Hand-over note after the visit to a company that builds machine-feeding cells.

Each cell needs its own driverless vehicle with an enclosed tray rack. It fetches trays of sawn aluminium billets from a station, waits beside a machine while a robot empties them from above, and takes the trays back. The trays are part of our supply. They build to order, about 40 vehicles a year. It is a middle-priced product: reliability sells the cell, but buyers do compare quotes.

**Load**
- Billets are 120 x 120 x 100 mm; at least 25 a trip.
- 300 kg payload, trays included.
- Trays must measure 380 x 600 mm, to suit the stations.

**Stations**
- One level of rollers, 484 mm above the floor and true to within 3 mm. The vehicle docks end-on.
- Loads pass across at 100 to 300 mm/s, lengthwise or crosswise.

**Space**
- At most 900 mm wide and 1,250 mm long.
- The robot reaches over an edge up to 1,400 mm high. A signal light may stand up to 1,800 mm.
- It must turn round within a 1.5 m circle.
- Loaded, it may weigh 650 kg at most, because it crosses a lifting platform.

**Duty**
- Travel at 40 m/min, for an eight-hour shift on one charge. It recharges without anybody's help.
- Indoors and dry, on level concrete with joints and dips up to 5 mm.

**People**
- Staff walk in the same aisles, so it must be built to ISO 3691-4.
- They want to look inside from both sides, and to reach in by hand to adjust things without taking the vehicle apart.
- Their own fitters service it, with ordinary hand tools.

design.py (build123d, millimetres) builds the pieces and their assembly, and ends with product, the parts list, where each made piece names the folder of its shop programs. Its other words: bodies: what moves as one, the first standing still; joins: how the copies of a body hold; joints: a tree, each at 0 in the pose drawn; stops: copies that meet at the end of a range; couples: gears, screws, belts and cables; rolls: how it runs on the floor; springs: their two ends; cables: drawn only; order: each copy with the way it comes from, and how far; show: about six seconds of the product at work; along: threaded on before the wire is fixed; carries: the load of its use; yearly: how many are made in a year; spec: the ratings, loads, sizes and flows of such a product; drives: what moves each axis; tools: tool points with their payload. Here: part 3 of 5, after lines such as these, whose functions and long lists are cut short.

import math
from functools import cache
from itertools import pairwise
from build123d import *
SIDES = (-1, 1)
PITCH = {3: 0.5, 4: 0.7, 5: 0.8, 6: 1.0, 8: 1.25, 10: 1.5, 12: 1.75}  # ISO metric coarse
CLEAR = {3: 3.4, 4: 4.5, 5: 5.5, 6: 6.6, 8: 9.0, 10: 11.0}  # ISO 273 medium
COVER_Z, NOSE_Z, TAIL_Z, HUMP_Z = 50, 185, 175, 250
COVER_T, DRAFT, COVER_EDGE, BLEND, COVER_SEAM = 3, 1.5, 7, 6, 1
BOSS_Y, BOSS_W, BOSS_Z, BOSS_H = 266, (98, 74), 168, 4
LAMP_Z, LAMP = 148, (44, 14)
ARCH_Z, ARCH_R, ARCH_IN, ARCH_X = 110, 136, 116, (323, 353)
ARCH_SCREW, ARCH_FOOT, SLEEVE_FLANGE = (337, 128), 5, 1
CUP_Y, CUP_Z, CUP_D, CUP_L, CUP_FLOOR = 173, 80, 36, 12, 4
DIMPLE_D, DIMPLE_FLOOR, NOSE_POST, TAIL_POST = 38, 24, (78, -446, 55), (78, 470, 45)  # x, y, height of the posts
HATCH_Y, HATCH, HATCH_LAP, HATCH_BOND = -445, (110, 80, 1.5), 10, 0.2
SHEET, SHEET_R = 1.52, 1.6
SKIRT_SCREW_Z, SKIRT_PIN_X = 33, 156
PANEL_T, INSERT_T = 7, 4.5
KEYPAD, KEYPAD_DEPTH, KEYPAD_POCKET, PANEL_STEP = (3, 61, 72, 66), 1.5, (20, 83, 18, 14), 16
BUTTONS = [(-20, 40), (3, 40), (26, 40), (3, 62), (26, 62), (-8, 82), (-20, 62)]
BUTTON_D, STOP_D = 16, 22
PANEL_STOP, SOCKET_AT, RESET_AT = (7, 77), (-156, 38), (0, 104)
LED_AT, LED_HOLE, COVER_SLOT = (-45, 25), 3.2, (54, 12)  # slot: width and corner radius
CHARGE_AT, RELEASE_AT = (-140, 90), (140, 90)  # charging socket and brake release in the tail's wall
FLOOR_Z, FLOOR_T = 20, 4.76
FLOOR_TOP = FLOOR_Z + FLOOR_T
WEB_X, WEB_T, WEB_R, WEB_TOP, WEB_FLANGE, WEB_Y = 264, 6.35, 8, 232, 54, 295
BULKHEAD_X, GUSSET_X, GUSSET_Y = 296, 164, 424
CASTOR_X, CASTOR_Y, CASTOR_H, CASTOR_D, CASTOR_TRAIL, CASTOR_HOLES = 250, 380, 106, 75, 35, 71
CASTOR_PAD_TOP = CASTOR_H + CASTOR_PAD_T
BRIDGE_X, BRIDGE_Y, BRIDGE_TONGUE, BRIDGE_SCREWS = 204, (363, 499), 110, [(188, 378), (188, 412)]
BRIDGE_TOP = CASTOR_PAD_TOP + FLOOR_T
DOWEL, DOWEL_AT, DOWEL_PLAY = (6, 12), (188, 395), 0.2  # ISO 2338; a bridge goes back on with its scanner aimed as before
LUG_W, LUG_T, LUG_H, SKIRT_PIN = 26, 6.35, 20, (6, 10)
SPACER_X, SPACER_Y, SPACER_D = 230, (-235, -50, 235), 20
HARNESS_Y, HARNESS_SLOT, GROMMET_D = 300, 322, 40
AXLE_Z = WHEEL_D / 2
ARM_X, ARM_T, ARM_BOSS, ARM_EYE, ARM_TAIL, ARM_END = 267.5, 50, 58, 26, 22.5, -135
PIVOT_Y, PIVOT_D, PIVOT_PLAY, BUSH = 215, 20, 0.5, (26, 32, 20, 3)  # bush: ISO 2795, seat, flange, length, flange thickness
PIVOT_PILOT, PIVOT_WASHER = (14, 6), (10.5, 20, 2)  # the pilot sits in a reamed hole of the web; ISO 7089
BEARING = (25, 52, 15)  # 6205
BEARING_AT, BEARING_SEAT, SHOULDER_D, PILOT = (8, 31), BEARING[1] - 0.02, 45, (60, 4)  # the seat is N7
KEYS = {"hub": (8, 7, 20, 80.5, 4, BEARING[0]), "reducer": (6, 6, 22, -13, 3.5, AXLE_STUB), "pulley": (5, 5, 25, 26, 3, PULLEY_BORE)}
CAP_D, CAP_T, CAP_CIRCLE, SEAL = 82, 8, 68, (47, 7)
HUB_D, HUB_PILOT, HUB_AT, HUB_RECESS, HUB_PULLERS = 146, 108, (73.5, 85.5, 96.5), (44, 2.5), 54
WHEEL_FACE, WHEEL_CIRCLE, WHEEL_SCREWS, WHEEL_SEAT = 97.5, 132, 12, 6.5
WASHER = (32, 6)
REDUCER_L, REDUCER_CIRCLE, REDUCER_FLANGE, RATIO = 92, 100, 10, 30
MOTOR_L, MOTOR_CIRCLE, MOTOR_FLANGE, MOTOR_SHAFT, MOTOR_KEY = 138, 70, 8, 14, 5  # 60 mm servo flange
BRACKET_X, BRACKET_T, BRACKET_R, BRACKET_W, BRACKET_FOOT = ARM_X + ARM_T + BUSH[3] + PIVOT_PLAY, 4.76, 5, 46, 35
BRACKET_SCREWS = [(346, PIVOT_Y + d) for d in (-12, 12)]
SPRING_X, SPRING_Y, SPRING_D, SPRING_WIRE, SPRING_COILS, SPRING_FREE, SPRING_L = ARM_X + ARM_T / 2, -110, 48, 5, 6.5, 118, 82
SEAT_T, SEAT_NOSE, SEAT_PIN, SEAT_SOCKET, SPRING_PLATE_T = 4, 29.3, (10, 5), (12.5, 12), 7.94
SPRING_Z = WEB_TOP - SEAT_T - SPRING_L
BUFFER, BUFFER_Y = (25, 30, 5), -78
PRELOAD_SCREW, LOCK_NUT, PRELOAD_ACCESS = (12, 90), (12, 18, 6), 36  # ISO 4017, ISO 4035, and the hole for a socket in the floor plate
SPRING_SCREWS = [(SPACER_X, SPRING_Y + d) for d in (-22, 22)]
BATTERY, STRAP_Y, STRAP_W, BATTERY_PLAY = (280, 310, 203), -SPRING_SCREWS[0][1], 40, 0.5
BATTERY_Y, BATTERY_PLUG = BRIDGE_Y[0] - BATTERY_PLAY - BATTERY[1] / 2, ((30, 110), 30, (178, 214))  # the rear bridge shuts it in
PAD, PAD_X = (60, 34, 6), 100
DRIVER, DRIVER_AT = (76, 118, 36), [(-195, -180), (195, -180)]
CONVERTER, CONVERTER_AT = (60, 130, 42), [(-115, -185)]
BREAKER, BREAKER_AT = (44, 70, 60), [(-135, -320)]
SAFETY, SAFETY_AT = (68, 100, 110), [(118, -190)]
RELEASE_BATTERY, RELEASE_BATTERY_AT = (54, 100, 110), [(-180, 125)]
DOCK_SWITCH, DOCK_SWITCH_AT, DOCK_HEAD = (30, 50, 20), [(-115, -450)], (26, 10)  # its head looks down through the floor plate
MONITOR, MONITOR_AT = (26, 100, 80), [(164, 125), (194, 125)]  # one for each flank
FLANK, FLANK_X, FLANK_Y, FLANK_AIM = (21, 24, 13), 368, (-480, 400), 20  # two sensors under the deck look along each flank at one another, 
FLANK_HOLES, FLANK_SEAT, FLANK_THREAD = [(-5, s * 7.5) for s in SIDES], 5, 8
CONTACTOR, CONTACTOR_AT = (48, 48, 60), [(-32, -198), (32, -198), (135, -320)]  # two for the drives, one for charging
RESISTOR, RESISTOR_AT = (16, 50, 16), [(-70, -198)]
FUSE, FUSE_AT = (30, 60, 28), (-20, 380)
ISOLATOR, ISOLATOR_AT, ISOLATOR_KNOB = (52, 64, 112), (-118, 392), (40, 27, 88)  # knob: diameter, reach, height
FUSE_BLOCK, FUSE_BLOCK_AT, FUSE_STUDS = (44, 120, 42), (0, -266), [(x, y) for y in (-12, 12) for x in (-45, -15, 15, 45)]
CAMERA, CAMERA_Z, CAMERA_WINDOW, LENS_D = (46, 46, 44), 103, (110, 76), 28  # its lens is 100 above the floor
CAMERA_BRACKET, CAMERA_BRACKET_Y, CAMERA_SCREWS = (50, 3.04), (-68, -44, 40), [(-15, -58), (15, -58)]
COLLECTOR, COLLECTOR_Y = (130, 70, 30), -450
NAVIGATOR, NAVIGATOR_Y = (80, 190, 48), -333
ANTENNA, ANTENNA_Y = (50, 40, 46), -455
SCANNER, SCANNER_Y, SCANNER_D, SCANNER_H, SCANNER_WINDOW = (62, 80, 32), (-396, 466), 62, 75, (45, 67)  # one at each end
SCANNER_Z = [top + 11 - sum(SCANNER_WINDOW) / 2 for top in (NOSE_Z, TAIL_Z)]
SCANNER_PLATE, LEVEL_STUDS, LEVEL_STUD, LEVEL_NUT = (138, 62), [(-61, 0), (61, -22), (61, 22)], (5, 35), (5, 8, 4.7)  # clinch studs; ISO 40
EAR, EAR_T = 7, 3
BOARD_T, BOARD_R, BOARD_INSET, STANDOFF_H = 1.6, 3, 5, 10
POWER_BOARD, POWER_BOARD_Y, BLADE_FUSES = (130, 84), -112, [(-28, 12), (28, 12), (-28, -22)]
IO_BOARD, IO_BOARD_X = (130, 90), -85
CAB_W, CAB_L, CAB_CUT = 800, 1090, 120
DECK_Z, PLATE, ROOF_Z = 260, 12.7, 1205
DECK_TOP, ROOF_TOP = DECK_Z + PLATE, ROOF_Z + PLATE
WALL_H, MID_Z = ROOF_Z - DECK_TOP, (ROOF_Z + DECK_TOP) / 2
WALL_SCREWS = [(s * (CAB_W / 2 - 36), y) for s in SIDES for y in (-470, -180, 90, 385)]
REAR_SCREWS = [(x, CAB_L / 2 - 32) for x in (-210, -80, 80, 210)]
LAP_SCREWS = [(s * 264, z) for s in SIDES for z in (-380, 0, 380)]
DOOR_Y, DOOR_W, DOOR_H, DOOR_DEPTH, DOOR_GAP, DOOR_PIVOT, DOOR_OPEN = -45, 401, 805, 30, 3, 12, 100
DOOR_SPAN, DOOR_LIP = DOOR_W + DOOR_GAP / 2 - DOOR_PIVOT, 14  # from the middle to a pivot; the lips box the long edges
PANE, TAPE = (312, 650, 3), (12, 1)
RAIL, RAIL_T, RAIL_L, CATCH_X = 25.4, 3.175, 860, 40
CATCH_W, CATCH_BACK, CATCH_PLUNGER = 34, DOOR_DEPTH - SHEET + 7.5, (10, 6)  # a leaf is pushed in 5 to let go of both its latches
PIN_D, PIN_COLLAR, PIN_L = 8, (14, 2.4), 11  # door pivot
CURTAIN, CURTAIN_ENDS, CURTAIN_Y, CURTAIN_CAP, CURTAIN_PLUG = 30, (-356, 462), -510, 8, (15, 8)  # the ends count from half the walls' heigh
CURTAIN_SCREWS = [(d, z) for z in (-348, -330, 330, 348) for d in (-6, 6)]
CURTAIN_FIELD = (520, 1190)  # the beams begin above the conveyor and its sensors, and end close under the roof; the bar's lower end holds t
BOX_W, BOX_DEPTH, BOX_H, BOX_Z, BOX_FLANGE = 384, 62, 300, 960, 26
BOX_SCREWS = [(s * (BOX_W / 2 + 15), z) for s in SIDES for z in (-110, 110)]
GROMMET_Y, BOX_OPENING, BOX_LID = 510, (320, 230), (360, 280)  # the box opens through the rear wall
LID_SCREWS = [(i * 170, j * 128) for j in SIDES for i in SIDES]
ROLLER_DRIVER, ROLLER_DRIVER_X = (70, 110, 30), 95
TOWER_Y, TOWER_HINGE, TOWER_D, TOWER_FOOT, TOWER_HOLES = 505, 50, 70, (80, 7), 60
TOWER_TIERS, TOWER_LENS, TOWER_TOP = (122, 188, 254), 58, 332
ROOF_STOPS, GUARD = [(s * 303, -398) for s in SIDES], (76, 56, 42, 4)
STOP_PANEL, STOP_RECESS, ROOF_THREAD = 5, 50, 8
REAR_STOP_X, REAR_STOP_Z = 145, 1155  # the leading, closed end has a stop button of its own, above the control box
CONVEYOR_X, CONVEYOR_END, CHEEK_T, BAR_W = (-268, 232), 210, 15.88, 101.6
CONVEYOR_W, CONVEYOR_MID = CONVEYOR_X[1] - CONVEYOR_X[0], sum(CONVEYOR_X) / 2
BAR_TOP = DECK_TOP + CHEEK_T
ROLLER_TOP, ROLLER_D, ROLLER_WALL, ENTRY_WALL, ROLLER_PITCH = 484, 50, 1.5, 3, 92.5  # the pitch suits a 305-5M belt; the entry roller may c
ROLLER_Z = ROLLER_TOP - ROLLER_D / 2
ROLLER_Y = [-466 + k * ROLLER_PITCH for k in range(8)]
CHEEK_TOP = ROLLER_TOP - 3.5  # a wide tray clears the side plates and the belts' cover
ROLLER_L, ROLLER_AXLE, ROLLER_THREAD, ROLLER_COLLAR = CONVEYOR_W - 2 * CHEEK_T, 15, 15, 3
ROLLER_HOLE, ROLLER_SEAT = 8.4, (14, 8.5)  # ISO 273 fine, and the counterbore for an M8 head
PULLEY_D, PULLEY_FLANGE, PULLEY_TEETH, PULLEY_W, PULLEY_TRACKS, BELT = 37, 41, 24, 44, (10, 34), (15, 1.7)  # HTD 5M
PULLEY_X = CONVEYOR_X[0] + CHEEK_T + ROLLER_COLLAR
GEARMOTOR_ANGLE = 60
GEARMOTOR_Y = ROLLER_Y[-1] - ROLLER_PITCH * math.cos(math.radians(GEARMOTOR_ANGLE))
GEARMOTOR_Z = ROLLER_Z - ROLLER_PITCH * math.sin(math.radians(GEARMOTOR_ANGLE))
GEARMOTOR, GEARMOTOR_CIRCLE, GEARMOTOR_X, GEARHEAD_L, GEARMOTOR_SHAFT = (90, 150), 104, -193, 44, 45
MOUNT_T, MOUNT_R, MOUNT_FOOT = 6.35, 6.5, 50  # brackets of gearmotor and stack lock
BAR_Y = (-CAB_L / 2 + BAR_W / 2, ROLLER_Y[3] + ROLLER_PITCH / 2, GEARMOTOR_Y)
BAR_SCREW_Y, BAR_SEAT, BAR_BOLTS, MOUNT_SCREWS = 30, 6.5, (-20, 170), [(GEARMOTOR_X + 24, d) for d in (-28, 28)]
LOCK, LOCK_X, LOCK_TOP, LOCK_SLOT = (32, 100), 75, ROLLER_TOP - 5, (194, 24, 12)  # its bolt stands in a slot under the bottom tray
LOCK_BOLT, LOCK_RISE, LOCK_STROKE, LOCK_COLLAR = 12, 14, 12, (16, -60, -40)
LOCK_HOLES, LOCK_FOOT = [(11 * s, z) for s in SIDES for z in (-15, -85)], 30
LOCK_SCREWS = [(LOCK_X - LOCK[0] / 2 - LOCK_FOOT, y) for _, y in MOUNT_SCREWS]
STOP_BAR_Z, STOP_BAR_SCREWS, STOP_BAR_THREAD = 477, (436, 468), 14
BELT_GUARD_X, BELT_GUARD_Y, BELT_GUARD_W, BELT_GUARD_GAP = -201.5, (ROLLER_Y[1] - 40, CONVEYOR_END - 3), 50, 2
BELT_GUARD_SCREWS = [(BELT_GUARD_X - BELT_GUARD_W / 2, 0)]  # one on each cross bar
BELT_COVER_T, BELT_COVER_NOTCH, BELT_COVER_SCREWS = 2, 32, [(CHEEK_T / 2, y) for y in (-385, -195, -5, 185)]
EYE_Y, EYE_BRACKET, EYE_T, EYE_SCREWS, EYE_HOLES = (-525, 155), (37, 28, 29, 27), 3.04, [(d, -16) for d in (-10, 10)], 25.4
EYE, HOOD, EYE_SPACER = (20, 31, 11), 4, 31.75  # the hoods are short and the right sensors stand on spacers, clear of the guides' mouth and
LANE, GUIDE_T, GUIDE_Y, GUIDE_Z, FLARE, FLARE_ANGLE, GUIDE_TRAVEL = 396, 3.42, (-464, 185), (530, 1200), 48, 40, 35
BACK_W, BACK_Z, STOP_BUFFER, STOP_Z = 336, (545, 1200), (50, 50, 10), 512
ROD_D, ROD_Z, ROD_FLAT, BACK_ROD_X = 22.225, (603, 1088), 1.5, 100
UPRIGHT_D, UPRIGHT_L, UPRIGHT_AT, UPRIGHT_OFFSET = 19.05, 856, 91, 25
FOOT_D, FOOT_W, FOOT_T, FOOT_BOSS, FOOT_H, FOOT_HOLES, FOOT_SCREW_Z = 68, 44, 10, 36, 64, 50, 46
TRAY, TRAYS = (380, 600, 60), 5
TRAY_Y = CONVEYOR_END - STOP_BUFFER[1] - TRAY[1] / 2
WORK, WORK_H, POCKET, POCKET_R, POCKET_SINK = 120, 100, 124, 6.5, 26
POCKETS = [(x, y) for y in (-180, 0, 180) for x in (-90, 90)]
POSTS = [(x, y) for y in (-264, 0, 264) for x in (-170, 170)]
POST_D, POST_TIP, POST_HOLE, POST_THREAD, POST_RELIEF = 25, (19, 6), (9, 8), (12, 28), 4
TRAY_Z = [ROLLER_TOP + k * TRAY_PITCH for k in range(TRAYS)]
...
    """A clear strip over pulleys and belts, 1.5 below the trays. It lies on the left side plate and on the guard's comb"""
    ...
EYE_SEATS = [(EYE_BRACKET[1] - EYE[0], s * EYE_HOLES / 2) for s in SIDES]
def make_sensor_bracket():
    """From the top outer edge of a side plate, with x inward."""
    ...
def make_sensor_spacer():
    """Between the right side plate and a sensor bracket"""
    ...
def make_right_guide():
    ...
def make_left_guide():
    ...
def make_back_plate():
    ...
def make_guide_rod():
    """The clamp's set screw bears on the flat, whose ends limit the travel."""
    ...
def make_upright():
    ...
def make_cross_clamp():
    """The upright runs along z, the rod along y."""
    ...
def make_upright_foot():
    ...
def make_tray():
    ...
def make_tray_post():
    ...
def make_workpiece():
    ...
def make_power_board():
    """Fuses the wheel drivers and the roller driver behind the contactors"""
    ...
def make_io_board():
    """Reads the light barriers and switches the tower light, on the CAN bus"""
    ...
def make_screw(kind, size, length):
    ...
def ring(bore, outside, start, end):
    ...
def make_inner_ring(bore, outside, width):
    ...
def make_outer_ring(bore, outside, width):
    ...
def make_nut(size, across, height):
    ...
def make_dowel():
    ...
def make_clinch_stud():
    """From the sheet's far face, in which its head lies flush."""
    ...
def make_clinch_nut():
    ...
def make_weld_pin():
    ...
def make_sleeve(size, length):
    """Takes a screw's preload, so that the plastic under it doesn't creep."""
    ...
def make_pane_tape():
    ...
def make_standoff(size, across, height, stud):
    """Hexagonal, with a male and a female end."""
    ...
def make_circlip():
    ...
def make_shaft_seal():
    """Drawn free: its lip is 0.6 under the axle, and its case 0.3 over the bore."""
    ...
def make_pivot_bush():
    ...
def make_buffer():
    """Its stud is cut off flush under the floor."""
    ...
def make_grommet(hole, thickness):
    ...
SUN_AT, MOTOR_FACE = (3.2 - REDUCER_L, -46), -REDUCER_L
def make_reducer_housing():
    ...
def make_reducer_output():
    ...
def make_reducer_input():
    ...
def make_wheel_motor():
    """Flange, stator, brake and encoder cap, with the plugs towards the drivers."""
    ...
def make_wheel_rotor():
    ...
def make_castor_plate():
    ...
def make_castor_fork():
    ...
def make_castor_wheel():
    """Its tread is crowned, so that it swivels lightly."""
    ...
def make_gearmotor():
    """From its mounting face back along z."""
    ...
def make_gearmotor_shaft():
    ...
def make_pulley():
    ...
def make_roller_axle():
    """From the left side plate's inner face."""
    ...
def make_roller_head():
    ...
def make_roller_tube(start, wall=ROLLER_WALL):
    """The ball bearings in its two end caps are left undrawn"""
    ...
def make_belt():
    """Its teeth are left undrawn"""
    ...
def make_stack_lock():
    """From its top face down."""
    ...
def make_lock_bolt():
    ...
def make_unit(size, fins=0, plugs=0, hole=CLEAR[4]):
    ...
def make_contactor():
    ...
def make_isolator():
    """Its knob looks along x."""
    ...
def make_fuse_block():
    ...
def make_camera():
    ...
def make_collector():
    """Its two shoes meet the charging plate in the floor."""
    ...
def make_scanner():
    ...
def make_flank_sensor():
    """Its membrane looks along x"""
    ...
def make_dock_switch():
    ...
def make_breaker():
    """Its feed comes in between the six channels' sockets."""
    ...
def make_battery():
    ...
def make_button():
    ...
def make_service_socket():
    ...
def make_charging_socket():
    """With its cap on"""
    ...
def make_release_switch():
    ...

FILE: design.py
def make_panel_nut(size):
    return make_nut(size, size + 3.4, 4)


def make_stop_button(head, height):
    with BuildPart() as part:
        spun([(0, -42), (STOP_D - 2, -42), (STOP_D - 2, -22), (STOP_D, -22), (STOP_D, 0), (STOP_D + 3.5, 0), (STOP_D + 3.5, 3), (STOP_D - 4, 3), (STOP_D - 4, height - 9),
              (head, height - 9), (head, height - 2, 3), (0, height)])
    return part.part


def make_stop_guard():
    """Two wings with a rib at each edge, and a low rim between them."""
    diameter, width, height, wall = GUARD
    with BuildPart() as part:
        rounds(diameter, 0, height)
        holes(diameter - 2 * wall, wall, height)
        for x, y in corners_of(width - 3, diameter - 5 * wall):
            slab(3, 10, 0, height - 2, 0, (x, y - math.copysign(5, y)))
        for side in SIDES:
            slab(3, diameter - 5 * wall, 0, 2.5 * wall, 0, (side * (width - 3) / 2, 0))
        slab(width, diameter, 0, height, mode=Mode.INTERSECT)
        rounds(diameter, 0, height, mode=Mode.INTERSECT)
        holes(STOP_D + 0.5, 0, wall)
    return part.part


def make_side_lamp():
    with BuildPart() as part:
        slab(LAMP[0] - 0.8, LAMP[1] - 0.8, -10, 0, 5)
        slab(LAMP[0] + 4, LAMP[1] + 4, 0, 1.2, 7)
    return part.part


def make_status_led():
    """From the cover's outside; it shines into the light guide."""
    with BuildPart() as part:
        spun([(0, -16), (6, -16), (6, -COVER_T - 0.3), (3, -COVER_T - 0.3), (3, PANEL_T - 2.4, 1), (0, PANEL_T - 2.4)])
    return part.part


def make_tower_foot():
    """About the hinge, whose axis is x."""
    side, thickness = TOWER_FOOT
    with BuildPart() as part:
        slab(side, side, -TOWER_HINGE, thickness - TOWER_HINGE, 8)
        for x, y in circle_of(50, 4):
            slab(*((18, 30) if abs(x) > 1 else (30, 18)), thickness - TOWER_HINGE - 2, 0, 2, (x, y), mode=CUT)
        prism(outline(mirrored([(17, -TOWER_HINGE), (11, -10)])), 0.2, 18, ALONG_X)
        slab(36, 26, -TOWER_HINGE, -27, 3)
        rounds(50, 0.2, 18, plane=ALONG_X)
        rounds(12, -22, 1, plane=ALONG_X)
        rounds(18, -22, -20.1, plane=ALONG_X)
        holes(5, -22, -19, plane=ALONG_X)
        holes(CLEAR[5], -TOWER_HINGE, 0, corners_of(TOWER_HOLES, TOWER_HOLES))
        holes(10.5, thickness - TOWER_HINGE - 3, 0, corners_of(TOWER_HOLES, TOWER_HOLES))
        holes(12, -TOWER_HINGE, -30)
    return part.part


def make_tower_body():
    d = TOWER_D
    tiers = [p for z in TOWER_TIERS for p in ((d + 1, z - 8), (d + 1, z), (30, z), (30, z + TOWER_LENS), (d + 1, z + TOWER_LENS))][1:]
    tiers = [p for p, q in zip(tiers, [None, *tiers]) if p != q]
    with BuildPart() as part:
        spun([(0, 20), (28, 20), (28, 46), (22, 46), (22, 72), (d - 8, 72), (d - 2, 76), (d - 2, TOWER_TIERS[0] - 10), (d + 1, TOWER_TIERS[0] - 10), *tiers,
              (d + 1, TOWER_TOP - 4), (d + 3, TOWER_TOP - 4), (d + 3, TOWER_TOP - 2), (d - 2, TOWER_TOP), (0, TOWER_TOP)])
        holes(50.6, 0, 20, plane=ALONG_X)
        rounds(50, -18, 0, plane=ALONG_X)
        rounds(40, -20, 0, plane=ALONG_X)
        holes(12.1, -22, 0, plane=ALONG_X)
    return part.part


def make_tower_lens():
    ribs = [(TOWER_D - 2 - 1.5 * (k % 2), TOWER_LENS * k / 16) for k in range(17)]
    with BuildPart() as part:
        spun([(30, 0), *ribs, (30, TOWER_LENS)])
    return part.part


def make_light_curtain():
    """Its back lies on z = 0, it looks along z, and y is up."""
    (low, high), (bottom, top) = [z - MID_Z for z in CURTAIN_FIELD], CURTAIN_ENDS
    with BuildPart() as part:
        slab(CURTAIN, top - bottom, 0, CURTAIN, 0, (0, (bottom + top) / 2))
        fillet(part.edges().filter_by(Axis.Y), 4)
        slab(14, high - low, CURTAIN - 1, CURTAIN, 5, (0, (low + high) / 2), mode=CUT)
        slab(14, 90, CURTAIN - 0.5, CURTAIN, 2, (0, low - 60), mode=CUT)  # the display
        for seam in (bottom + CURTAIN_CAP, top - CURTAIN_CAP):
            slab(CURTAIN, 1, CURTAIN - 0.6, CURTAIN, 0, (0, seam), mode=CUT)
        rounds(CURTAIN_PLUG[0], -bottom, CURTAIN_PLUG[1] - bottom, [(0, CURTAIN / 2)], ALONG_Y)
        holes(3, 0, 8, CURTAIN_SCREWS)
    return part.part


EYE_AT = (EYE_BRACKET[1] - 4, EYE_BRACKET[2] - EYE_T - EYE[2] / 2)


def make_light_barrier():
    face, middle = EYE_AT
    with BuildPart() as part:
        slab(EYE[0], EYE[1], middle - EYE[2] / 2, middle + EYE[2] / 2, 1.5, (face - EYE[0] / 2, 0))
        holes(3.2, 0, EYE_BRACKET[2], EYE_SEATS)
        rounds(9, face, face + HOOD, [(0, middle)], ALONG_X)
        holes(6, face + 1, face + HOOD, [(0, middle)], ALONG_X)
    return part.part


def make_door_catch():
    """A push latch in the rail's frame: it reaches over the door's flange, and its magnet plunger meets the leaf. The plunger is drawn in one with the housing"""
    inside, (plunger, stroke), (near, far) = CATCH_BACK, CATCH_PLUNGER, (-9, -22)
    with BuildPart() as part:
        prism(outline([(8, RAIL_T), (inside, RAIL_T), (inside, near), (stroke, near), (stroke, far), (inside + 7, far), (inside + 7, RAIL_T + 5), (8, RAIL_T + 5)]), -CATCH_W / 2, CATCH_W / 2, ALONG_X)
        rounds(plunger, -stroke, 0, [(0, (near + far) / 2)], ALONG_Y)
        holes(CLEAR[3], RAIL_T, RAIL_T + 5, [(x - CATCH_X, y) for x, y in CATCH_SCREWS[2:]])
    return part.part


KNOB_STUD = 18


def make_star_knob():
    """From the tip of its stud."""
    with BuildPart() as part:
        spun([(0, 0), (6.8, 0), (8, 0.6), (8, KNOB_STUD - 5), (16, KNOB_STUD - 5), (18, KNOB_STUD + 2), (38, KNOB_STUD + 4, 2), (38, KNOB_STUD + 15, 4), (0, KNOB_STUD + 16)])
        holes(12, KNOB_STUD, KNOB_STUD + 20, circle_of(47, 7))
    return part.part


def make_stop_buffer():
    with BuildPart() as part:
        rounds(STOP_BUFFER[0], 0, STOP_BUFFER[1])
        fillet(part.edges().group_by(Axis.Z)[-1], 3)
        holes(10, 0, STOP_BUFFER[2])
    return part.part


# Places

TURNS = (Rot(0, 0, 180), Rot(0, 0, 0))  # front and rear of a piece drawn for the rear; left and right of one drawn for the right
DRIVES = [at((s * ARM_X, 0, AXLE_Z), X * s, Z * -s) for s in SIDES]
CUPS = [at(spot + Z * (CUP_Z - FLOOR_TOP), way) for spot, way in CUP_SEATS]
BULKHEADS = [at((0, WEB_Y, FLOOR_TOP), Y, -X), at((0, WEB_Y + FLOOR_T, FLOOR_TOP), -Y, X)]
GUSSETS = [at((x, 0, FLOOR_TOP), X, Y) for x in (-GUSSET_X - FLOOR_T, GUSSET_X)]
CASTOR_PADS = [at((0, 0, CASTOR_PAD_TOP), -Z, -X), Pos(0, 0, CASTOR_H)]
COVER_POSTS = [(s * x, y, height) for x, y, height in (NOSE_POST, TAIL_POST) for s in SIDES]
BUTTON_SEATS = [PANEL_WALL.location * Pos(u, v) for u, v in BUTTONS]
RESET_SEAT, SOCKET_SEAT, STOP_SEAT = INSERT_WALL.location * Pos(*RESET_AT), NOSE_WALL.location * Pos(*SOCKET_AT), STOP_WALL.location * Pos(0, PANEL_STOP[1])
LED_SEAT, LOCK_AT = PANEL_WALL.location * Pos(*LED_AT), Pos(LOCK_X, BAR_Y[1], LOCK_TOP)
ROLLERS = [at((CONVEYOR_X[0] + CHEEK_T, y, ROLLER_Z), X, Y) for y in ROLLER_Y]
GEARMOTOR_AT = at((GEARMOTOR_X, GEARMOTOR_Y, GEARMOTOR_Z), X, Y)
PULLEYS = [at((PULLEY_X, y, z), X, Y) for y, z in (*ROLLER_AXES[1:], (GEARMOTOR_Y, GEARMOTOR_Z))]
BELT_COVER_AT = Pos(CONVEYOR_X[0], 0, CHEEK_TOP)

MOUNTS = [*[(bar, SHEET, BELT_GUARD_SCREWS) for bar in BAR_Y[1:]], (GEARMOTOR_Y, MOUNT_T, MOUNT_SCREWS), (BAR_Y[1], MOUNT_T, LOCK_SCREWS)]
STOP_BAR_AT = at((CONVEYOR_MID, CONVEYOR_END + CHEEK_T, STOP_BAR_Z), -Y, X)
EYES = [Pos(x, y, CHEEK_TOP) * turn for y in EYE_Y for x, turn in zip((CONVEYOR_X[0], CONVEYOR_X[1] + EYE_SPACER), TURNS[::-1])]
RODS = [(root + Z * z, out, across) for root, out, across in STATIONS for z in ROD_Z]
CLAMPS = [at(spot + Z * z, Z, across) for spot, across in UPRIGHTS for z in ROD_Z]
FEET = [at(spot + Z * DECK_TOP, Z, across) for spot, across in UPRIGHTS]
RAILS = [at((s * (CAB_W / 2 - SHEET), DOOR_Y, MID_Z + e * (DOOR_H / 2 + DOOR_GAP)), Z * e, Y * (s * e)) for s in SIDES for e in SIDES]
HINGES = [(Vector(s * (CAB_W / 2 - DOOR_PIVOT), DOOR_Y + e * DOOR_SPAN, MID_Z - DOOR_GAP + PIN_COLLAR[1]), Z * (s * e), Y * -e) for s in SIDES for e in SIDES]
DOORS = [at(spot, -axis, along) for spot, axis, along in HINGES]
PANES = [door * at((DOOR_W / 2 - DOOR_PIVOT, SHEET - DOOR_PIVOT, 0), Y, X) for door in DOORS]
REAR_HOLES = [*[(x, MID_Z + z) for x, z in LAP_SCREWS], *[(x, BOX_Z + z) for x, z in BOX_SCREWS]]
LID_HOLES = [(x, BOX_Z + z) for x, z in LID_SCREWS]
BOARD_Y = CAB_L / 2 - SHEET - BOX_DEPTH + STANDOFF_H
TOWER_AT = Pos(0, TOWER_Y, ROOF_TOP + TOWER_HINGE)
REAR_STOP_SEAT = at((REAR_STOP_X, CAB_L / 2, REAR_STOP_Z), Y)
SPRING_AXES, TAIL_SEATS = both_sides([(SPRING_X, SPRING_Y)]), [TAIL_WALL.location * Pos(*spot) for spot in (CHARGE_AT, RELEASE_AT)]
SCANNER_SEATS = [turn * Pos(0, abs(y), z) for turn, y, z in zip(TURNS, SCANNER_Y, SCANNER_Z)]


def upright_lug(spot, way):
    """A lug that stands on spot, with its face looking that way."""
    return at(spot - way * LUG_T, way, Z.cross(way))


def copies(places, piece):
    return [place * piece for place in places]


def screws(name, places):
    kind, size, length = SCREWS[name]
    return copies(places, make_screw(kind, size, length))


def upon(points, z, way=Z):
    return [at((x, y, z), way) for x, y in points]


def within(frames, places):
    return [frame * place for frame in frames for place in places]


SCREWS = {
    "Castor screw": ("ISO4762", 8, 14), "Reducer screw": ("ISO4762", 6, 20), "Motor screw": ("ISO4762", 5, 16), "Cap screw": ("ISO4762", 5, 16),
    "Hub screw": ("ISO10642", 8, 20), "Wheel screw": ("ISO4762", 6, 16), "Pivot screw": ("ISO4762", 10, 25), "Bracket screw": ("ISO4762", 5, 10),
    "Flange screw": ("ISO7380", 6, 16), "Unit screw": ("ISO4762", 4, 8), "Arch screw": ("ISO4762", 4, 10), "Board screw": ("ISO7380", 3, 6),
    "Cover screw": ("ISO7380", 6, 10), "Skirt screw": ("ISO7380", 6, 8), "Deck screw": ("ISO10642", 6, 50), "Cheek screw": ("ISO4762", 6, 25),
    "Bar screw": ("ISO4762", 8, 25), "Mount screw": ("ISO4017", 6, 16), "Gearmotor screw": ("ISO4762", 6, 50), "Pulley set screw": ("ISO4026", 5, 10),
    "Sensor bracket screw": ("ISO7380", 4, 8), "Sensor screw": ("ISO4762", 3, 14), "Foot screw": ("ISO4762", 6, 20), "Foot set screw": ("ISO4026", 8, 8),
    "Clamp set screw": ("ISO4026", 8, 12), "Guide screw": ("ISO10642", 4, 12), "Wall screw": ("ISO7380", 5, 8), "Door screw": ("ISO4762", 5, 12),
    "Catch screw": ("ISO4762", 3, 8), "Curtain screw": ("ISO7380", 3, 8), "Driver screw": ("ISO7380", 3, 8), "Tower screw": ("ISO7380", 5, 10),
    "Buffer screw": ("ISO4762", 10, 25), "Stop bar screw": ("ISO4762", 6, 25), "Strap screw": ("ISO4017", 6, 12), "Lock screw": ("ISO4762", 5, 16),
    "Bridge screw": ("ISO4017", 6, 12), "Roller screw": ("ISO4762", 8, 20), "Belt cover screw": ("ISO7380", 4, 8), "Spacer screw": ("ISO4762", 4, 40), "Lid screw": ("ISO7380", 5, 8),
}

if __name__ == "__main__":
    assembly = Compound(children=[
        Pos(0, 0, FLOOR_Z) * make_floor_plate(),  # Floor plate-1
        *copies([turn * Pos(WEB_X, 0, 0) for turn in TURNS], make_side_web()),  # Side web
        *copies(within(TURNS, BULKHEADS), make_bulkhead()),  # Bulkhead
        *copies(within(TURNS, GUSSETS), make_gusset()),  # Gusset
        *copies(within(TURNS, CASTOR_PADS), make_castor_pad()),  # Castor pad
        *copies(upon(all_quarters([DOWEL_AT]), CASTOR_H), make_dowel()),  # Bridge dowel
        *copies([turn * Pos(0, 0, CASTOR_PAD_TOP) for turn in TURNS], make_castor_bridge()),  # Castor bridge
        *screws("Bridge screw", upon(all_quarters(BRIDGE_SCREWS), BRIDGE_TOP)),  # Bridge screw
        *copies([upright_lug(*seat) for seat in SKIRT_SEATS], make_frame_lug()),  # Frame lug
        *copies([upright_lug(*seat) for seat in PIN_SEATS + BATTERY_STOPS], make_plain_lug()),  # Plain lug
        *copies([upright_lug(*seat) for seat in CUP_SEATS], make_cover_lug()),  # Cover lug
        *copies(upon(CASTORS, 0), make_castor_plate()),  # Castor plate
        *copies(upon(CASTORS, 0), make_castor_fork()),  # Castor fork
        *copies([at((x, y + CASTOR_TRAIL, CASTOR_D / 2), X) for x, y in CASTORS], make_castor_wheel()),  # Castor wheel
        *screws("Castor screw", upon([p for spot in CASTORS for p in corners_of(CASTOR_HOLES, CASTOR_HOLES, *spot)], CASTOR_H - 5, -Z)),  # Castor screw
        *copies(DRIVES, make_swing_arm()),  # Swing arm
        *copies(within(DRIVES, [Pos(0, PIVOT_Y, 0), at((0, PIVOT_Y, ARM_T), -Z)]), make_pivot_bush()),  # Pivot bush
        *copies(within(DRIVES, [Pos(0, 0, z) for z in BEARING_AT]), make_outer_ring(*BEARING)),  # Axle bearing outer ring
        *copies(within(DRIVES, [Pos(0, 0, z) for z in BEARING_AT]), make_inner_ring(*BEARING)),  # Axle bearing inner ring
        *copies(DRIVES, make_bearing_spacer()),  # Bearing spacer
        *copies(DRIVES, make_outer_spacer()),  # Outer spacer
        *copies(DRIVES, make_bearing_cap()),  # Bearing cap
        *copies(DRIVES, make_shaft_seal()),  # Shaft seal
        *screws("Cap screw", within(DRIVES, upon(circle_of(CAP_CIRCLE, 4), ARM_T + CAP_T))),  # Cap screw
        *copies(DRIVES, make_axle()),  # Axle
        *copies(DRIVES, make_circlip()),  # Circlip
        *copies(DRIVES, make_reducer_key()),  # Reducer key
        *copies(DRIVES, make_hub_key()),  # Hub key
        *copies(DRIVES, make_reducer_housing()),  # Reducer housing
        *copies(DRIVES, make_reducer_output()),  # Reducer output
        *copies(DRIVES, make_reducer_input()),  # Reducer input
        *screws("Reducer screw", within(DRIVES, upon(circle_of(REDUCER_CIRCLE, 4, 45), -REDUCER_FLANGE, -Z))),  # Reducer screw
        *copies(DRIVES, make_wheel_motor()),  # Wheel motor
        *copies(DRIVES, make_wheel_rotor()),  # Wheel motor rotor
        *screws("Motor screw", within(DRIVES, upon(circle_of(MOTOR_CIRCLE, 4, 45), MOTOR_FACE - MOTOR_FLANGE, -Z))),  # Motor screw
        *copies(DRIVES, make_wheel_hub()),  # Wheel hub
        *copies(DRIVES, make_hub_washer()),  # Hub washer
        *screws("Hub screw", within(DRIVES, [Pos(0, 0, HUB_AT[2] - HUB_RECESS[1] + WASHER[1])])),  # Hub screw
        *copies(DRIVES, make_wheel_core()),  # Wheel core
        *copies(DRIVES, make_tyre()),  # Tyre
        *screws("Wheel screw", within(DRIVES, upon(circle_of(WHEEL_CIRCLE, WHEEL_SCREWS, 15), WHEEL_FACE - WHEEL_SEAT))),  # Wheel screw
        *copies([at((s * WEB_X, PIVOT_Y, AXLE_Z), X * s) for s in SIDES], make_pivot_pin()),  # Pivot pin
        *copies([at((s * (WEB_X - WEB_T), PIVOT_Y, AXLE_Z), X * -s) for s in SIDES], ring(*PIVOT_WASHER[:2], 0, PIVOT_WASHER[2])),  # Pivot washer
        *screws("Pivot screw", [at((s * (WEB_X - WEB_T - PIVOT_WASHER[2]), PIVOT_Y, AXLE_Z), X * -s) for s in SIDES]),  # Pivot screw
        *copies([at((s * BRACKET_X, PIVOT_Y, FLOOR_TOP), Z, X * s) for s in SIDES], make_pivot_bracket()),  # Pivot bracket
        *screws("Bracket screw", upon(both_sides(BRACKET_SCREWS), FLOOR_TOP + BRACKET_T)),  # Bracket screw
        *copies(upon(both_sides([(SPRING_X, BUFFER_Y)]), FLOOR_TOP), make_buffer()),  # Rubber buffer
        *copies(upon(SPRING_AXES, SPRING_Z - SEAT_T + SEAT_SOCKET[1] - PRELOAD_SCREW[1], -Z), make_screw("ISO4017", *PRELOAD_SCREW)),  # Preload screw
        *copies(upon(SPRING_AXES, AXLE_Z - ARM_TAIL, -Z), make_nut(*LOCK_NUT)),  # Preload nut
        *copies(upon(SPRING_AXES, SPRING_Z - SEAT_T), make_lower_spring_seat()),  # Lower spring seat
        *copies(upon(SPRING_AXES, WEB_TOP, -Z), make_spring_seat()),  # Spring seat
        *copies(upon(SPRING_AXES, SPRING_Z), make_suspension_spring()),  # Suspension spring
        *copies([at((s * SPACER_X, SPRING_Y, WEB_TOP), Z, X * s) for s in SIDES], make_spring_plate()),  # Spring plate
        *screws("Flange screw", upon(both_sides(SPRING_SCREWS), WEB_TOP + SPRING_PLATE_T)),  # Flange screw
        *copies([at((s * ARCH_X[0], 0, ARCH_Z), X * s, Z) for s in SIDES], make_wheel_arch()),  # Wheel arch
        *copies(upon(ARCH_SCREWS, FLOOR_TOP), make_sleeve(4, ARCH_FOOT)),  # Arch sleeve
        *screws("Arch screw", upon(ARCH_SCREWS, FLOOR_TOP + ARCH_FOOT + SLEEVE_FLANGE)),  # Arch screw
        Pos(0, BATTERY_Y, FLOOR_TOP) * make_battery(),  # Battery-1
        Pos(0, STRAP_Y, WEB_TOP) * make_battery_strap(),  # Battery strap-1
        *copies(upon(both_sides([(PAD_X, STRAP_Y)]), WEB_TOP - PAD[2]), make_battery_pad()),  # Battery pad
        *screws("Strap screw", upon(both_sides([(SPACER_X, STRAP_Y)]), WEB_TOP + FLOOR_T)),  # Strap screw
        *copies(upon(DRIVER_AT, FLOOR_TOP), make_unit(DRIVER, 8, 2)),  # Wheel driver
        *copies(upon(CONVERTER_AT, FLOOR_TOP), make_unit(CONVERTER, 7, 2)),  # Converter
        *copies(upon(BREAKER_AT, FLOOR_TOP), make_breaker()),  # Circuit breaker
        *copies(upon(SAFETY_AT, FLOOR_TOP), make_unit(SAFETY, 0, 2)),  # Safety controller
        *copies(upon(MONITOR_AT, FLOOR_TOP), make_unit(MONITOR, 0, 1)),  # Flank monitor
        *copies(upon(DOCK_SWITCH_AT, FLOOR_TOP), make_dock_switch()),  # Dock switch
        *copies(upon(RELEASE_BATTERY_AT, FLOOR_TOP), make_unit(RELEASE_BATTERY, 0, 2)),  # Release battery
        *copies(upon(CONTACTOR_AT, FLOOR_TOP), make_contactor()),  # Contactor
        *copies(upon(RESISTOR_AT, FLOOR_TOP), make_unit(RESISTOR)),  # Precharge resistor
        at((*FUSE_BLOCK_AT, FLOOR_TOP), Z, Y) * make_fuse_block(),  # Fuse block-1
        at((*FUSE_AT, BRIDGE_TOP), Z, Y) * make_unit(FUSE, 0, 1),  # Main fuse-1
        at((*ISOLATOR_AT, BRIDGE_TOP), Z, Y) * make_isolator(),  # Isolator-1
        Pos(0, 0, FLOOR_TOP) * make_camera_bracket(),  # Camera bracket-1
        Pos(0, 0, CAMERA_Z) * make_camera(),  # Floor camera-1
        Pos(0, COLLECTOR_Y, FLOOR_TOP) * make_collector(),  # Charging collector-1
        at((0, NAVIGATOR_Y, FLOOR_TOP), Z, Y) * make_unit(NAVIGATOR, 9, 3),  # Navigation controller-1
        at((0, ANTENNA_Y, BRIDGE_TOP), Z, Y) * make_unit(ANTENNA),  # Radio antenna-1
        *copies([seat * Pos(u, v, CASTOR_PAD_TOP - z) for seat, z in zip(SCANNER_SEATS, SCANNER_Z) for u, v in LEVEL_STUDS], make_clinch_stud()),  # Levelling stud
        *copies(within(SCANNER_SEATS, upon(LEVEL_STUDS, -FLOOR_T, -Z) + upon(LEVEL_STUDS, 0)), make_nut(*LEVEL_NUT)),  # Levelling nut
        *copies(SCANNER_SEATS, make_scanner_plate()),  # Scanner plate
        *copies(within(SCANNER_SEATS, [Rot(0, 0, 90)]), make_scanner()),  # Safety laser scanner
        *screws("Unit screw", upon(FLOOR_UNIT_SCREWS, FLOOR_TOP + EAR_T) + upon(CAMERA_SCREWS, FLOOR_TOP + CAMERA_BRACKET[1]) + upon(ears(CAMERA, [(0, 0)]), CAMERA_Z + EAR_T) + upon(BRIDGE_UNIT_SCREWS, BRIDGE_TOP + EAR_T) + within(SCANNER_SEATS, upon(SCANNER_SCREWS, EAR_T))),  # Unit screw
        *copies(upon(board_holes(POWER_BOARD, 0, POWER_BOARD_Y), FLOOR_TOP), make_standoff(3, 5.5, STANDOFF_H, 4.5)),  # Board standoff
        Pos(0, POWER_BOARD_Y, FLOOR_TOP + STANDOFF_H) * make_power_board(),  # Power board-1
        *screws("Board screw", upon(board_holes(POWER_BOARD, 0, POWER_BOARD_Y), FLOOR_TOP + STANDOFF_H + BOARD_T) + [at((x, BOARD_Y + BOARD_T, BOX_Z + z), Y) for x, z in IO_HOLES]),  # Board screw
        *copies([Pos(x, y, BRIDGE_TOP) for x, y, _ in COVER_POSTS[:2]], make_standoff(6, 13, NOSE_POST[2], 7.5)),  # Nose post
        *copies([Pos(x, y, BRIDGE_TOP) for x, y, _ in COVER_POSTS[2:]], make_standoff(6, 13, TAIL_POST[2], 7.5)),  # Tail post
        Location() * make_front_cover(),  # Front cover-1
        Location() * make_rear_cover(),  # Rear cover-1
        TAIL_SEATS[0] * make_charging_socket(),  # Charging socket-1
        TAIL_SEATS[1] * make_release_switch(),  # Release switch-1
        *copies(within(TAIL_SEATS, [Pos(0, 0, -COVER_T - 4)]), make_panel_nut(STOP_D)),  # Tail panel nut
        *copies(CUPS, make_cover_cup()),  # Cover cup
        *copies([Pos(x, y, BRIDGE_TOP + height) for x, y, height in COVER_POSTS], make_sleeve(6, COVER_T)),  # Cover sleeve
        *screws("Cover screw", within(CUPS, [Pos(0, 0, CUP_FLOOR)]) + [Pos(x, y, BRIDGE_TOP + height + COVER_T + SLEEVE_FLANGE) for x, y, height in COVER_POSTS]),  # Cover screw
        Pos(0, HATCH_Y, NOSE_Z + HATCH_BOND) * make_antenna_window(),  # Antenna window-1
        Location() * make_control_panel(),  # Control panel-1
        Location() * make_light_guide(),  # Light guide-1
        LED_SEAT * make_status_led(),  # Status LED-1
        Location() * make_corner_insert(),  # Corner insert-1
        *copies([*within(BUTTON_SEATS[:-1], [Pos(0, 0, PANEL_T - KEYPAD_DEPTH)]), RESET_SEAT], make_button()),  # Push button
        BUTTON_SEATS[-1] * Pos(0, 0, PANEL_T - KEYPAD_DEPTH) * make_button(),  # Power button-1
        SOCKET_SEAT * Pos(0, 0, PANEL_T - KEYPAD_DEPTH) * make_service_socket(),  # Service socket-1
        *copies(within([*BUTTON_SEATS, RESET_SEAT, SOCKET_SEAT], [Pos(0, 0, -COVER_T - 4)]), make_panel_nut(BUTTON_D)),  # Button nut
        *copies([STOP_SEAT * Pos(0, 0, PANEL_T - KEYPAD_DEPTH), REAR_STOP_SEAT], make_stop_button(24, 16)),  # Panel stop button
        *copies([STOP_SEAT * Pos(0, 0, -COVER_T - 4.95), *upon(ROOF_STOPS, ROOF_TOP - STOP_PANEL - 4), REAR_STOP_SEAT * Pos(0, 0, -SHEET - 4)], make_panel_nut(STOP_D)),  # Stop button nut
        *copies([side_wall(s).location * Pos(-s * BOSS_Y, LAMP_Z - COVER_Z, BOSS_H) for s in SIDES], make_side_lamp()),  # Side lamp
        *copies(TURNS[::-1], make_skirt()),  # Skirt
        *screws("Skirt screw", [at(spot + way * SHEET + Z * (SKIRT_SCREW_Z - FLOOR_TOP), way) for spot, way in SKIRT_SEATS]),  # Skirt screw
        *copies([at(spot + Z * (SKIRT_SCREW_Z - FLOOR_TOP), -way) for spot, way in PIN_SEATS], make_weld_pin()),  # Skirt pin
        *copies(TURNS[::-1], make_bumper()),  # Bumper
        *copies(upon(SPACERS, WEB_TOP), make_deck_spacer()),  # Deck spacer
        Pos(0, 0, DECK_Z) * make_deck(),  # Deck-1
        *screws("Deck screw", upon(SPACERS, DECK_TOP)),  # Deck screw
        Pos(SPACER_X, HARNESS_Y, DECK_Z) * make_grommet(GROMMET_D, PLATE),  # Deck grommet-1
        *copies(FLANKS, make_flank_sensor()),  # Flank sensor
        Pos(CONVEYOR_X[0], 0, 0) * make_left_conveyor_side(),  # Left conveyor side-1
        Pos(CONVEYOR_X[1], 0, 0) * make_right_conveyor_side(),  # Right conveyor side-1
        Pos(CONVEYOR_MID, BAR_Y[0], DECK_TOP) * make_front_bar(),  # Front bar-1
        *copies([Pos(CONVEYOR_MID, y, DECK_TOP) for y in BAR_Y[1:]], make_cross_bar()),  # Cross bar
        *screws("Cheek screw", upon([(CONVEYOR_MID + x, y + d) for y in BAR_Y for x, d in CHEEK_SCREWS], DECK_TOP + BAR_SEAT, -Z)),  # Cheek screw
        *screws("Bar screw", upon(BAR_SCREWS, BAR_TOP)),  # Bar screw
        ROLLERS[0] * make_roller_axle(),  # Entry roller axle-1
        ROLLERS[0] * make_roller_tube(ROLLER_COLLAR, ENTRY_WALL),  # Entry roller tube-1
        *copies(ROLLERS[1:], make_roller_axle()),  # Roller axle
        *copies(ROLLERS[1:], make_roller_tube(ROLLER_COLLAR + PULLEY_W)),  # Roller tube
        *copies(PULLEYS[:-1], make_roller_head()),  # Roller head
        *screws("Roller screw", [at((x - s * ROLLER_SEAT[1], y, z), X * s) for s, x in zip(SIDES, CONVEYOR_X) for y, z in ROLLER_AXES]),  # Roller screw
        PULLEYS[-1] * make_pulley_key(),  # Pulley key-1
        PULLEYS[-1] * make_pulley(),  # Pulley-1
        *screws("Pulley set screw", [PULLEYS[-1] * at((0, -key_shape("pulley")[1] - KEYS["pulley"][1] - 10, PULLEY_W / 2), -Y)]),  # Pulley set screw
        *copies([*[PULLEYS[k] * Pos(0, 0, PULLEY_TRACKS[1 - k % 2]) for k in range(6)], PULLEYS[7] * Pos(0, 0, PULLEY_TRACKS[1]) * Rot(0, 0, GEARMOTOR_ANGLE)], make_belt()),  # Toothed belt
        Pos(GEARMOTOR_X, GEARMOTOR_Y, GEARMOTOR_Z) * make_motor_bracket(),  # Motor bracket-1
        Pos(BELT_GUARD_X, 0, BAR_TOP) * make_belt_guard(),  # Belt guard-1
        BELT_COVER_AT * make_belt_cover(),  # Belt cover-1
        *screws("Belt cover screw", within([BELT_COVER_AT], upon(BELT_COVER_SCREWS, BELT_COVER_T))),  # Belt cover screw
        *screws("Mount screw", [Pos(x, bar + y, BAR_TOP + foot) for bar, foot, points in MOUNTS for x, y in points]),  # Mount screw
        at((LOCK_X - LOCK[0] / 2, BAR_Y[1], BAR_TOP), Z, -X) * make_lock_bracket(),  # Lock bracket-1
        LOCK_AT * make_stack_lock(),  # Stack lock-1
        LOCK_AT * make_lock_bolt(),  # Stack lock bolt-1
        *screws("Lock screw", within([LOCK_AT], [at((-LOCK[0] / 2 - MOUNT_T, y, z), -X) for y, z in LOCK_HOLES])),  # Lock screw
        GEARMOTOR_AT * make_gearmotor(),  # Roller gearmotor-1
        GEARMOTOR_AT * make_gearmotor_shaft(),  # Roller gearmotor shaft-1
        *screws("Gearmotor screw", within([GEARMOTOR_AT], upon(circle_of(GEARMOTOR_CIRCLE, 4, 45), GEARHEAD_L))),  # Gearmotor screw
        *copies(EYES, make_sensor_bracket()),  # Sensor bracket
        *copies(EYES[1::2], make_sensor_spacer()),  # Sensor spacer
        *screws("Sensor bracket screw", within(EYES[::2], [at((-EYE_T, y, z), -X) for y, z in EYE_SCREWS])),  # Sensor bracket screw
        *screws("Spacer screw", within(EYES[1::2], [at((-EYE_T, y, z), -X) for y, z in EYE_SCREWS])),  # Spacer screw
        *copies(EYES, make_light_barrier()),  # Light barrier
        *screws("Sensor screw", within(EYES, upon(EYE_SEATS, EYE_AT[1] - EYE[2] / 2, -Z)) + within(FLANKS, upon(FLANK_HOLES, FLANK[2] - FLANK_SEAT))),  # Sensor screw
        *copies(FEET, make_upright_foot()),  # Upright foot
        *screws("Foot screw", upon(FOOT_SCREWS, DECK_TOP + FOOT_T)),  # Foot screw

        *screws("Foot set screw", within(FEET, [at((UPRIGHT_D / 2 + 8, 0, FOOT_SCREW_Z), X)])),  # Foot set screw
        *copies(FEET, make_upright()),  # Upright
        *copies(CLAMPS, make_cross_clamp()),  # Cross clamp
        *copies(within(CLAMPS, [at((-UPRIGHT_D / 2, 0, 0), -X)]), make_star_knob()),  # Star knob
        *screws("Clamp set screw", within(CLAMPS, [at((UPRIGHT_OFFSET + ROD_D / 2 - ROD_FLAT + 12, 0, 0), X)])),  # Clamp set screw
        *copies([at(*rod) for rod in RODS], make_guide_rod()),  # Guide rod
        *screws("Guide screw", [at(root - out * GUIDE_T, -out) for root, out, _ in RODS]),  # Guide screw
        Pos(-LANE / 2, 0, 0) * make_left_guide(),  # Left guide-1
        Pos(LANE / 2, 0, 0) * make_right_guide(),  # Right guide-1
        at((0, BACK_Y + GUIDE_T, 0), -Y, X) * make_back_plate(),  # Back plate-1
        STOP_BAR_AT * make_stop_bar(),  # Stop bar-1
        *screws("Stop bar screw", within([STOP_BAR_AT], upon(STOP_BAR_HOLES[6], 0, -Z))),  # Stop bar screw
        *copies(within([STOP_BAR_AT], upon(STOP_BAR_HOLES[10], CHEEK_T)), make_stop_buffer()),  # Stop buffer
        *screws("Buffer screw", within([STOP_BAR_AT], upon(STOP_BAR_HOLES[10], 0, -Z))),  # Buffer screw
        *copies([Pos(0, 0, MID_Z) * Rot(0, turn, 0) for turn in (0, 180)], make_side_frame()),  # Side frame
        Pos(0, 0, MID_Z) * make_rear_wall(),  # Rear wall-1
        *copies([at((x, CAB_L / 2 - 2 * SHEET, z), -Y) for x, z in REAR_HOLES] + [at((x, CAB_L / 2 - SHEET, z), -Y) for x, z in LID_HOLES], make_clinch_nut()),  # Clinch nut
        *screws("Wall screw", upon(WALL_SCREWS + REAR_SCREWS, DECK_TOP + SHEET) + upon(WALL_SCREWS + REAR_SCREWS, ROOF_Z - SHEET, -Z) + [at((x, CAB_L / 2, z), Y) for x, z in REAR_HOLES]),  # Wall screw
        *copies(RAILS, make_door_rail()),  # Door rail
        *copies(DOORS, make_door()),  # Door
        *copies(PANES, make_pane_tape()),  # Pane tape
        *copies(within(PANES, [Pos(0, 0, TAPE[1])]), make_door_pane()),  # Door pane
        *copies(within(RAILS, upon(RAIL_PIVOTS, 0, -Z)), make_door_pivot()),  # Door pivot
        *screws("Door screw", within(RAILS, upon(RAIL_PIVOTS, RAIL_T))),  # Door screw
        *copies([rail * Pos(e * s * CATCH_X, 0, 0) for rail, s in zip(RAILS[::2], SIDES[::-1]) for e in SIDES], make_door_catch()),  # Magnet catch
        *copies([rail * Pos(e * s * CATCH_X, 0, 0) for rail, s in zip(RAILS[1::2], SIDES) for e in SIDES], make_door_catch()),  # Top catch
        *screws("Catch screw", within(RAILS, upon(CATCH_SCREWS, RAIL_T + 5))),  # Catch screw
        *copies([at((s * (CAB_W / 2 - SHEET), CURTAIN_Y, MID_Z), X * -s, Y * -s) for s in SIDES], make_light_curtain()),  # Light curtain
        *screws("Curtain screw", [at((s * CAB_W / 2, CURTAIN_Y + d, MID_Z + z), X * s) for s in SIDES for d, z in CURTAIN_SCREWS]),  # Curtain screw
        *copies([at((x, BOARD_Y - STANDOFF_H, BOX_Z + z), Y) for x, z in IO_HOLES + ROLLER_DRIVER_HOLES], ring(3, 4.2, 0, STANDOFF_H)),  # Clinch standoff
        at((IO_BOARD_X, BOARD_Y, BOX_Z), Y, -X) * make_io_board(),  # IO board-1
        at((ROLLER_DRIVER_X, BOARD_Y, BOX_Z), Y, -X) * make_unit(ROLLER_DRIVER, 7, 2, CLEAR[3]),  # Roller driver-1
        *screws("Driver screw", [at((x, BOARD_Y + EAR_T, BOX_Z + z), Y) for x, z in ROLLER_DRIVER_HOLES]),  # Driver screw
        Pos(0, CAB_L / 2 - SHEET, BOX_Z) * make_control_box(),  # Control box-1
        *copies([at((0, GROMMET_Y, BOX_Z + s * BOX_H / 2), Z * -s) for s in SIDES], make_grommet(GROMMET_D, SHEET)),  # Box grommet
        at((0, CAB_L / 2, BOX_Z), Y, -X) * make_box_lid(),  # Box lid-1
        *screws("Lid screw", [at((x, CAB_L / 2 + SHEET, z), Y) for x, z in LID_HOLES]),  # Lid screw
        Pos(0, 0, ROOF_Z) * make_roof(),  # Roof-1
        *copies(upon(ROOF_STOPS, ROOF_TOP), make_stop_guard()),  # Stop guard
        *copies(upon(ROOF_STOPS, ROOF_TOP + GUARD[3]), make_stop_button(38, 32)),  # Roof stop button
        TOWER_AT * make_tower_foot(),  # Tower light foot-1
        TOWER_AT * make_tower_body(),  # Tower light body-1
        *copies([TOWER_AT * Pos(0, 0, z) for z in TOWER_TIERS], make_tower_lens()),  # Tower light lens
        *screws("Tower screw", upon(TOWER_SCREWS, ROOF_TOP + TOWER_FOOT[1] - 3)),  # Tower screw
        *copies([Pos(0, TRAY_Y, z) for z in TRAY_Z], make_tray()),  # Tray
        *copies([Pos(x, TRAY_Y + y, z + TRAY[2]) for z in TRAY_Z for x, y in POSTS], make_tray_post()),  # Tray post
        *copies([Pos(x, TRAY_Y + y, z + TRAY[2] - POCKET_SINK) for z in TRAY_Z for x, y in POCKETS], make_workpiece()),  # Workpiece
    ])


# The product

ORANGE, TEAL, VIOLET, GREY, DARK, BLACK = "#e8820c paint", "#0fb5b5 paint", "#6262c8 paint", "#cfcfcf paint", "#414141 paint", "#1c1c1c plastic"
STEEL, THIN_STEEL, ALUMINIUM, THIN_ALUMINIUM = "mild steel S235", "steel DC01", "aluminium 6061-T6", "aluminium 5052-H32"
HANDS = ("left", "right")
CASTOR_NAMES = [f"{end} {hand} castor" for end in ("front", "rear") for hand in HANDS]
DOOR_NAMES = [f"{hand} {end} door" for hand in HANDS for end in ("front", "rear")]
STACK_OUT, UNLOCKED = TRAY_Y + TRAY[1] / 2 + CAB_L / 2, {"stack lock": LOCK_STROKE}


def made(name, material, finish, **more):
    return {name: {"folder": name.lower().replace(" ", "_"), "material": material, "finish": finish, **more}}


def bought(name, what, finish=None, material=None, grams=None, **more):
    given = {"bought": what, "finish": finish, "material": material, "grams": grams, **more}
    return {name: {word: value for word, value in given.items() if value is not None}}


def thread(size, start, end, points=((0, 0),), male=False, pitch=None):
    return [{"male": male, "d": size, "pitch": pitch or PITCH[size], "from": [x, y, start], "to": [x, y, end]} for x, y in points]


def named(piece, *numbers):
    return [f"{piece}-{k}" for k in numbers]


def run(piece, count, group=0):
    """The copies of a piece that belong to one group, counted from 0."""
    return named(piece, *range(group * count + 1, (group + 1) * count + 1))


def each(k, *pieces):
    return [f"{piece}-{k + 1}" for piece in pieces]


def joined(how, firsts, seconds):
    """One join for each of the firsts; the seconds share them evenly."""
    return [[first, seconds[k * len(seconds) // len(firsts)], how] for k, first in enumerate(firsts)]


def put(names, way=Z, travel=60, **more):
    return {"put": [names] if isinstance(names, str) else names, "from": list(way), "travel": travel, **more}


def led(names, *moves):
    return {"put": [names] if isinstance(names, str) else names, "path": [list(move) for move in moves]}


def aside(name, steps, *moves):
    """Built on the bench, then put in as one."""
    return [{"group": name, "steps": steps}, led(f"@{name}", *moves)]


def hinge(name, on, spot, axis, **more):
    return {"name": name, "type": "hinge", "on": on, "moves": name, "at": list(spot), "axis": list(axis), **more}


AXLE_BEARING = "BEARING 6205, clearance C3"  # both rings are pressed
REDUCER = f"planetary wheel reducer {RATIO}:1, size 80, 110 N m, hollow keyed output"
MOTOR = "brushless servo motor 48 V 400 W, 1.27 N m, 3000 rpm, with 24 V brake 2 N m and two-channel safety encoder"
ROLLER_MOTOR = "brushless geared motor 48 V 120 W, 25:1, 8 N m, with 24 V brake 0.5 N m and Hall encoder"
IDLER = f"conveyor roller 50 x {ENTRY_WALL}, 468 long, ball bearings 6002, fixed axle {ROLLER_AXLE} tapped M8, 300 kg"
ROLLER = f"conveyor roller 50 x {ROLLER_WALL}, 468 long, ball bearings 6002, fixed axle {ROLLER_AXLE} tapped M8, 200 kg, with double toothed head HTD 5M, {PULLEY_TEETH} teeth"
CASTOR = "swivel castor 75 mm, trail 35, crowned polyurethane wheel, 300 kg"
SOLENOID = "solenoid bolt 24 V 12 W, raised by its spring, stroke 12, with switches for both end positions"
TOWER = "LED tower light 70 mm, three tiers, 24 V 5 W, on a folding foot with friction hinge"
BARRIER = "through-beam photoelectric sensor 24 V with two outputs and lens hood"
AXLE_THREADS = thread(8, 0, ROLLER_THREAD) + thread(8, ROLLER_L, ROLLER_L - ROLLER_THREAD)
ON_PLASTIC = ("Unit screw", "Cover screw", "Tower screw", "Sensor screw", "Belt cover screw")  # which thread lock would crack

PIECES = {
    **made("Floor plate", STEEL, GREY), **made("Side web", STEEL, GREY), **made("Bulkhead", STEEL, GREY), **made("Gusset", STEEL, GREY),
    **made("Castor pad", STEEL, GREY), **made("Castor bridge", STEEL, GREY), **made("Scanner plate", STEEL, "zinc steel"), **made("Camera bracket", THIN_STEEL, "zinc steel"),
    **made("Frame lug", STEEL, GREY), **made("Plain lug", STEEL, GREY), **made("Cover lug", STEEL, GREY),
    **made("Swing arm", ALUMINIUM, "aluminium"), **made("Bearing spacer", "steel C45", "steel"), **made("Outer spacer", "steel C45", "steel"), **made("Bearing cap", ALUMINIUM, "aluminium"),
    **made("Axle", "steel C45", "steel"), **made("Wheel hub", "steel C45", "#77777a paint"), **made("Hub washer", "stainless steel 304", "stainless steel"),
    **made("Wheel core", "cast iron", "#7d7a84 paint"), **made("Pivot pin", "alloy steel 42CrMo4", "steel"), **made("Pivot bracket", STEEL, "zinc steel"),
    **made("Spring seat", "acetal (POM)", "white plastic"), **made("Lower spring seat", "acetal (POM)", "white plastic"),
    **made("Suspension spring", "spring steel", "blackened steel"), **made("Spring plate", STEEL, "zinc steel"),
    **made("Wheel arch", "PA12", "#23252e plastic"), **made("Battery strap", STEEL, "zinc steel"), **made("Battery pad", "foam", "black rubber"),
    **made("Power board", "FR4", "green"), **made("IO board", "FR4", "green"),
    **made("Front cover", "ABS", "#e8820c plastic"), **made("Rear cover", "ABS", "#e8820c plastic"), **made("Cover cup", ALUMINIUM, ORANGE),
    **made("Antenna window", "ABS", "white plastic"), **made("Control panel", "PA12", "#38383a plastic"), **made("Corner insert", "PA12", "#38383a plastic"),
    **made("Light guide", "resin", "#2fb4c4 plastic"), **made("Skirt", THIN_STEEL, "#e4e4e4 paint"),
    **made("Deck spacer", ALUMINIUM, "aluminium"), **made("Deck", ALUMINIUM, TEAL), **made("Roof", ALUMINIUM, DARK),
    **made("Left conveyor side", ALUMINIUM, TEAL), **made("Right conveyor side", ALUMINIUM, TEAL), **made("Front bar", ALUMINIUM, "#10eaea paint"), **made("Cross bar", ALUMINIUM, "#10eaea paint"),
    **made("Stop bar", ALUMINIUM, TEAL), **made("Belt cover", "PC", "clear"), **made("Sensor spacer", ALUMINIUM, TEAL),
    **made("Motor bracket", STEEL, "zinc steel"), **made("Lock bracket", STEEL, "zinc steel"), **made("Belt guard", THIN_STEEL, TEAL), **made("Sensor bracket", THIN_STEEL, "#1fc81f paint"),
    **made("Upright foot", ALUMINIUM, "#2a2a2a paint"), **made("Upright", "steel C45", "#c8701c paint"), **made("Cross clamp", ALUMINIUM, "#c8701c paint"), **made("Guide rod", ALUMINIUM, ORANGE),
    **made("Left guide", THIN_ALUMINIUM, VIOLET), **made("Right guide", THIN_ALUMINIUM, VIOLET), **made("Back plate", THIN_ALUMINIUM, VIOLET),
    **made("Side frame", THIN_STEEL, GREY), **made("Rear wall", THIN_STEEL, GREY), **made("Control box", THIN_STEEL, GREY), **made("Box lid", THIN_STEEL, GREY), **made("Door rail", STEEL, GREY),
    **made("Door", THIN_STEEL, GREY), **made("Door pane", "acrylic", "#40c8c0 clear"), **made("Door pivot", "brass C360", "brass"),
    **made("Tray", "acetal (POM)", "#3a3a3a plastic", threads=thread(POST_THREAD[0], TRAY[2], TRAY[2] - POST_THREAD[1] - 3, POSTS)),
    **made("Tray post", ALUMINIUM, "#d86a14 paint", threads=thread(POST_THREAD[0], -POST_RELIEF, -POST_THREAD[1], male=True)),
    **bought("Workpiece", "sawn billet 120 x 120 x 100", "#7df07d paint", ALUMINIUM, prop=True),
    **{name: {"bought": f"{kind} M{size}x{length}, {'nylon patch' if name in ON_PLASTIC else 'thread lock'}", "finish": "zinc steel"} for name, (kind, size, length) in SCREWS.items()},
    **bought("Cover sleeve", "flanged compression limiter M6x3", "zinc steel", "steel"), **bought("Arch sleeve", "flanged compression limiter M4x5", "zinc steel", "steel"),
    **bought("Pane tape", "double-sided acrylic foam tape 12x1", "grey rubber", "foam"),
    **bought("Castor plate", CASTOR, "zinc steel", "steel", 380), **bought("Castor fork", CASTOR, "zinc steel", "steel", 420), **bought("Castor wheel", CASTOR, "#b03020 plastic", "polyurethane", 320),
    **bought("Pivot bush", "flanged bush ISO 2795 20x26x20", "bronze", "sintered bronze"),
    **bought("Axle bearing outer ring", AXLE_BEARING, "steel", "steel"), **bought("Axle bearing inner ring", AXLE_BEARING, "steel", "steel"),
    **bought("Pivot washer", "ISO7089 M10", "zinc steel"), **bought("Bridge dowel", "ISO2338 {}x{}".format(*DOWEL), "steel"),
    **bought("Preload screw", "ISO4017 M{}x{}".format(*PRELOAD_SCREW), "zinc steel"), **bought("Preload nut", f"ISO4035 M{LOCK_NUT[0]}", "zinc steel"),
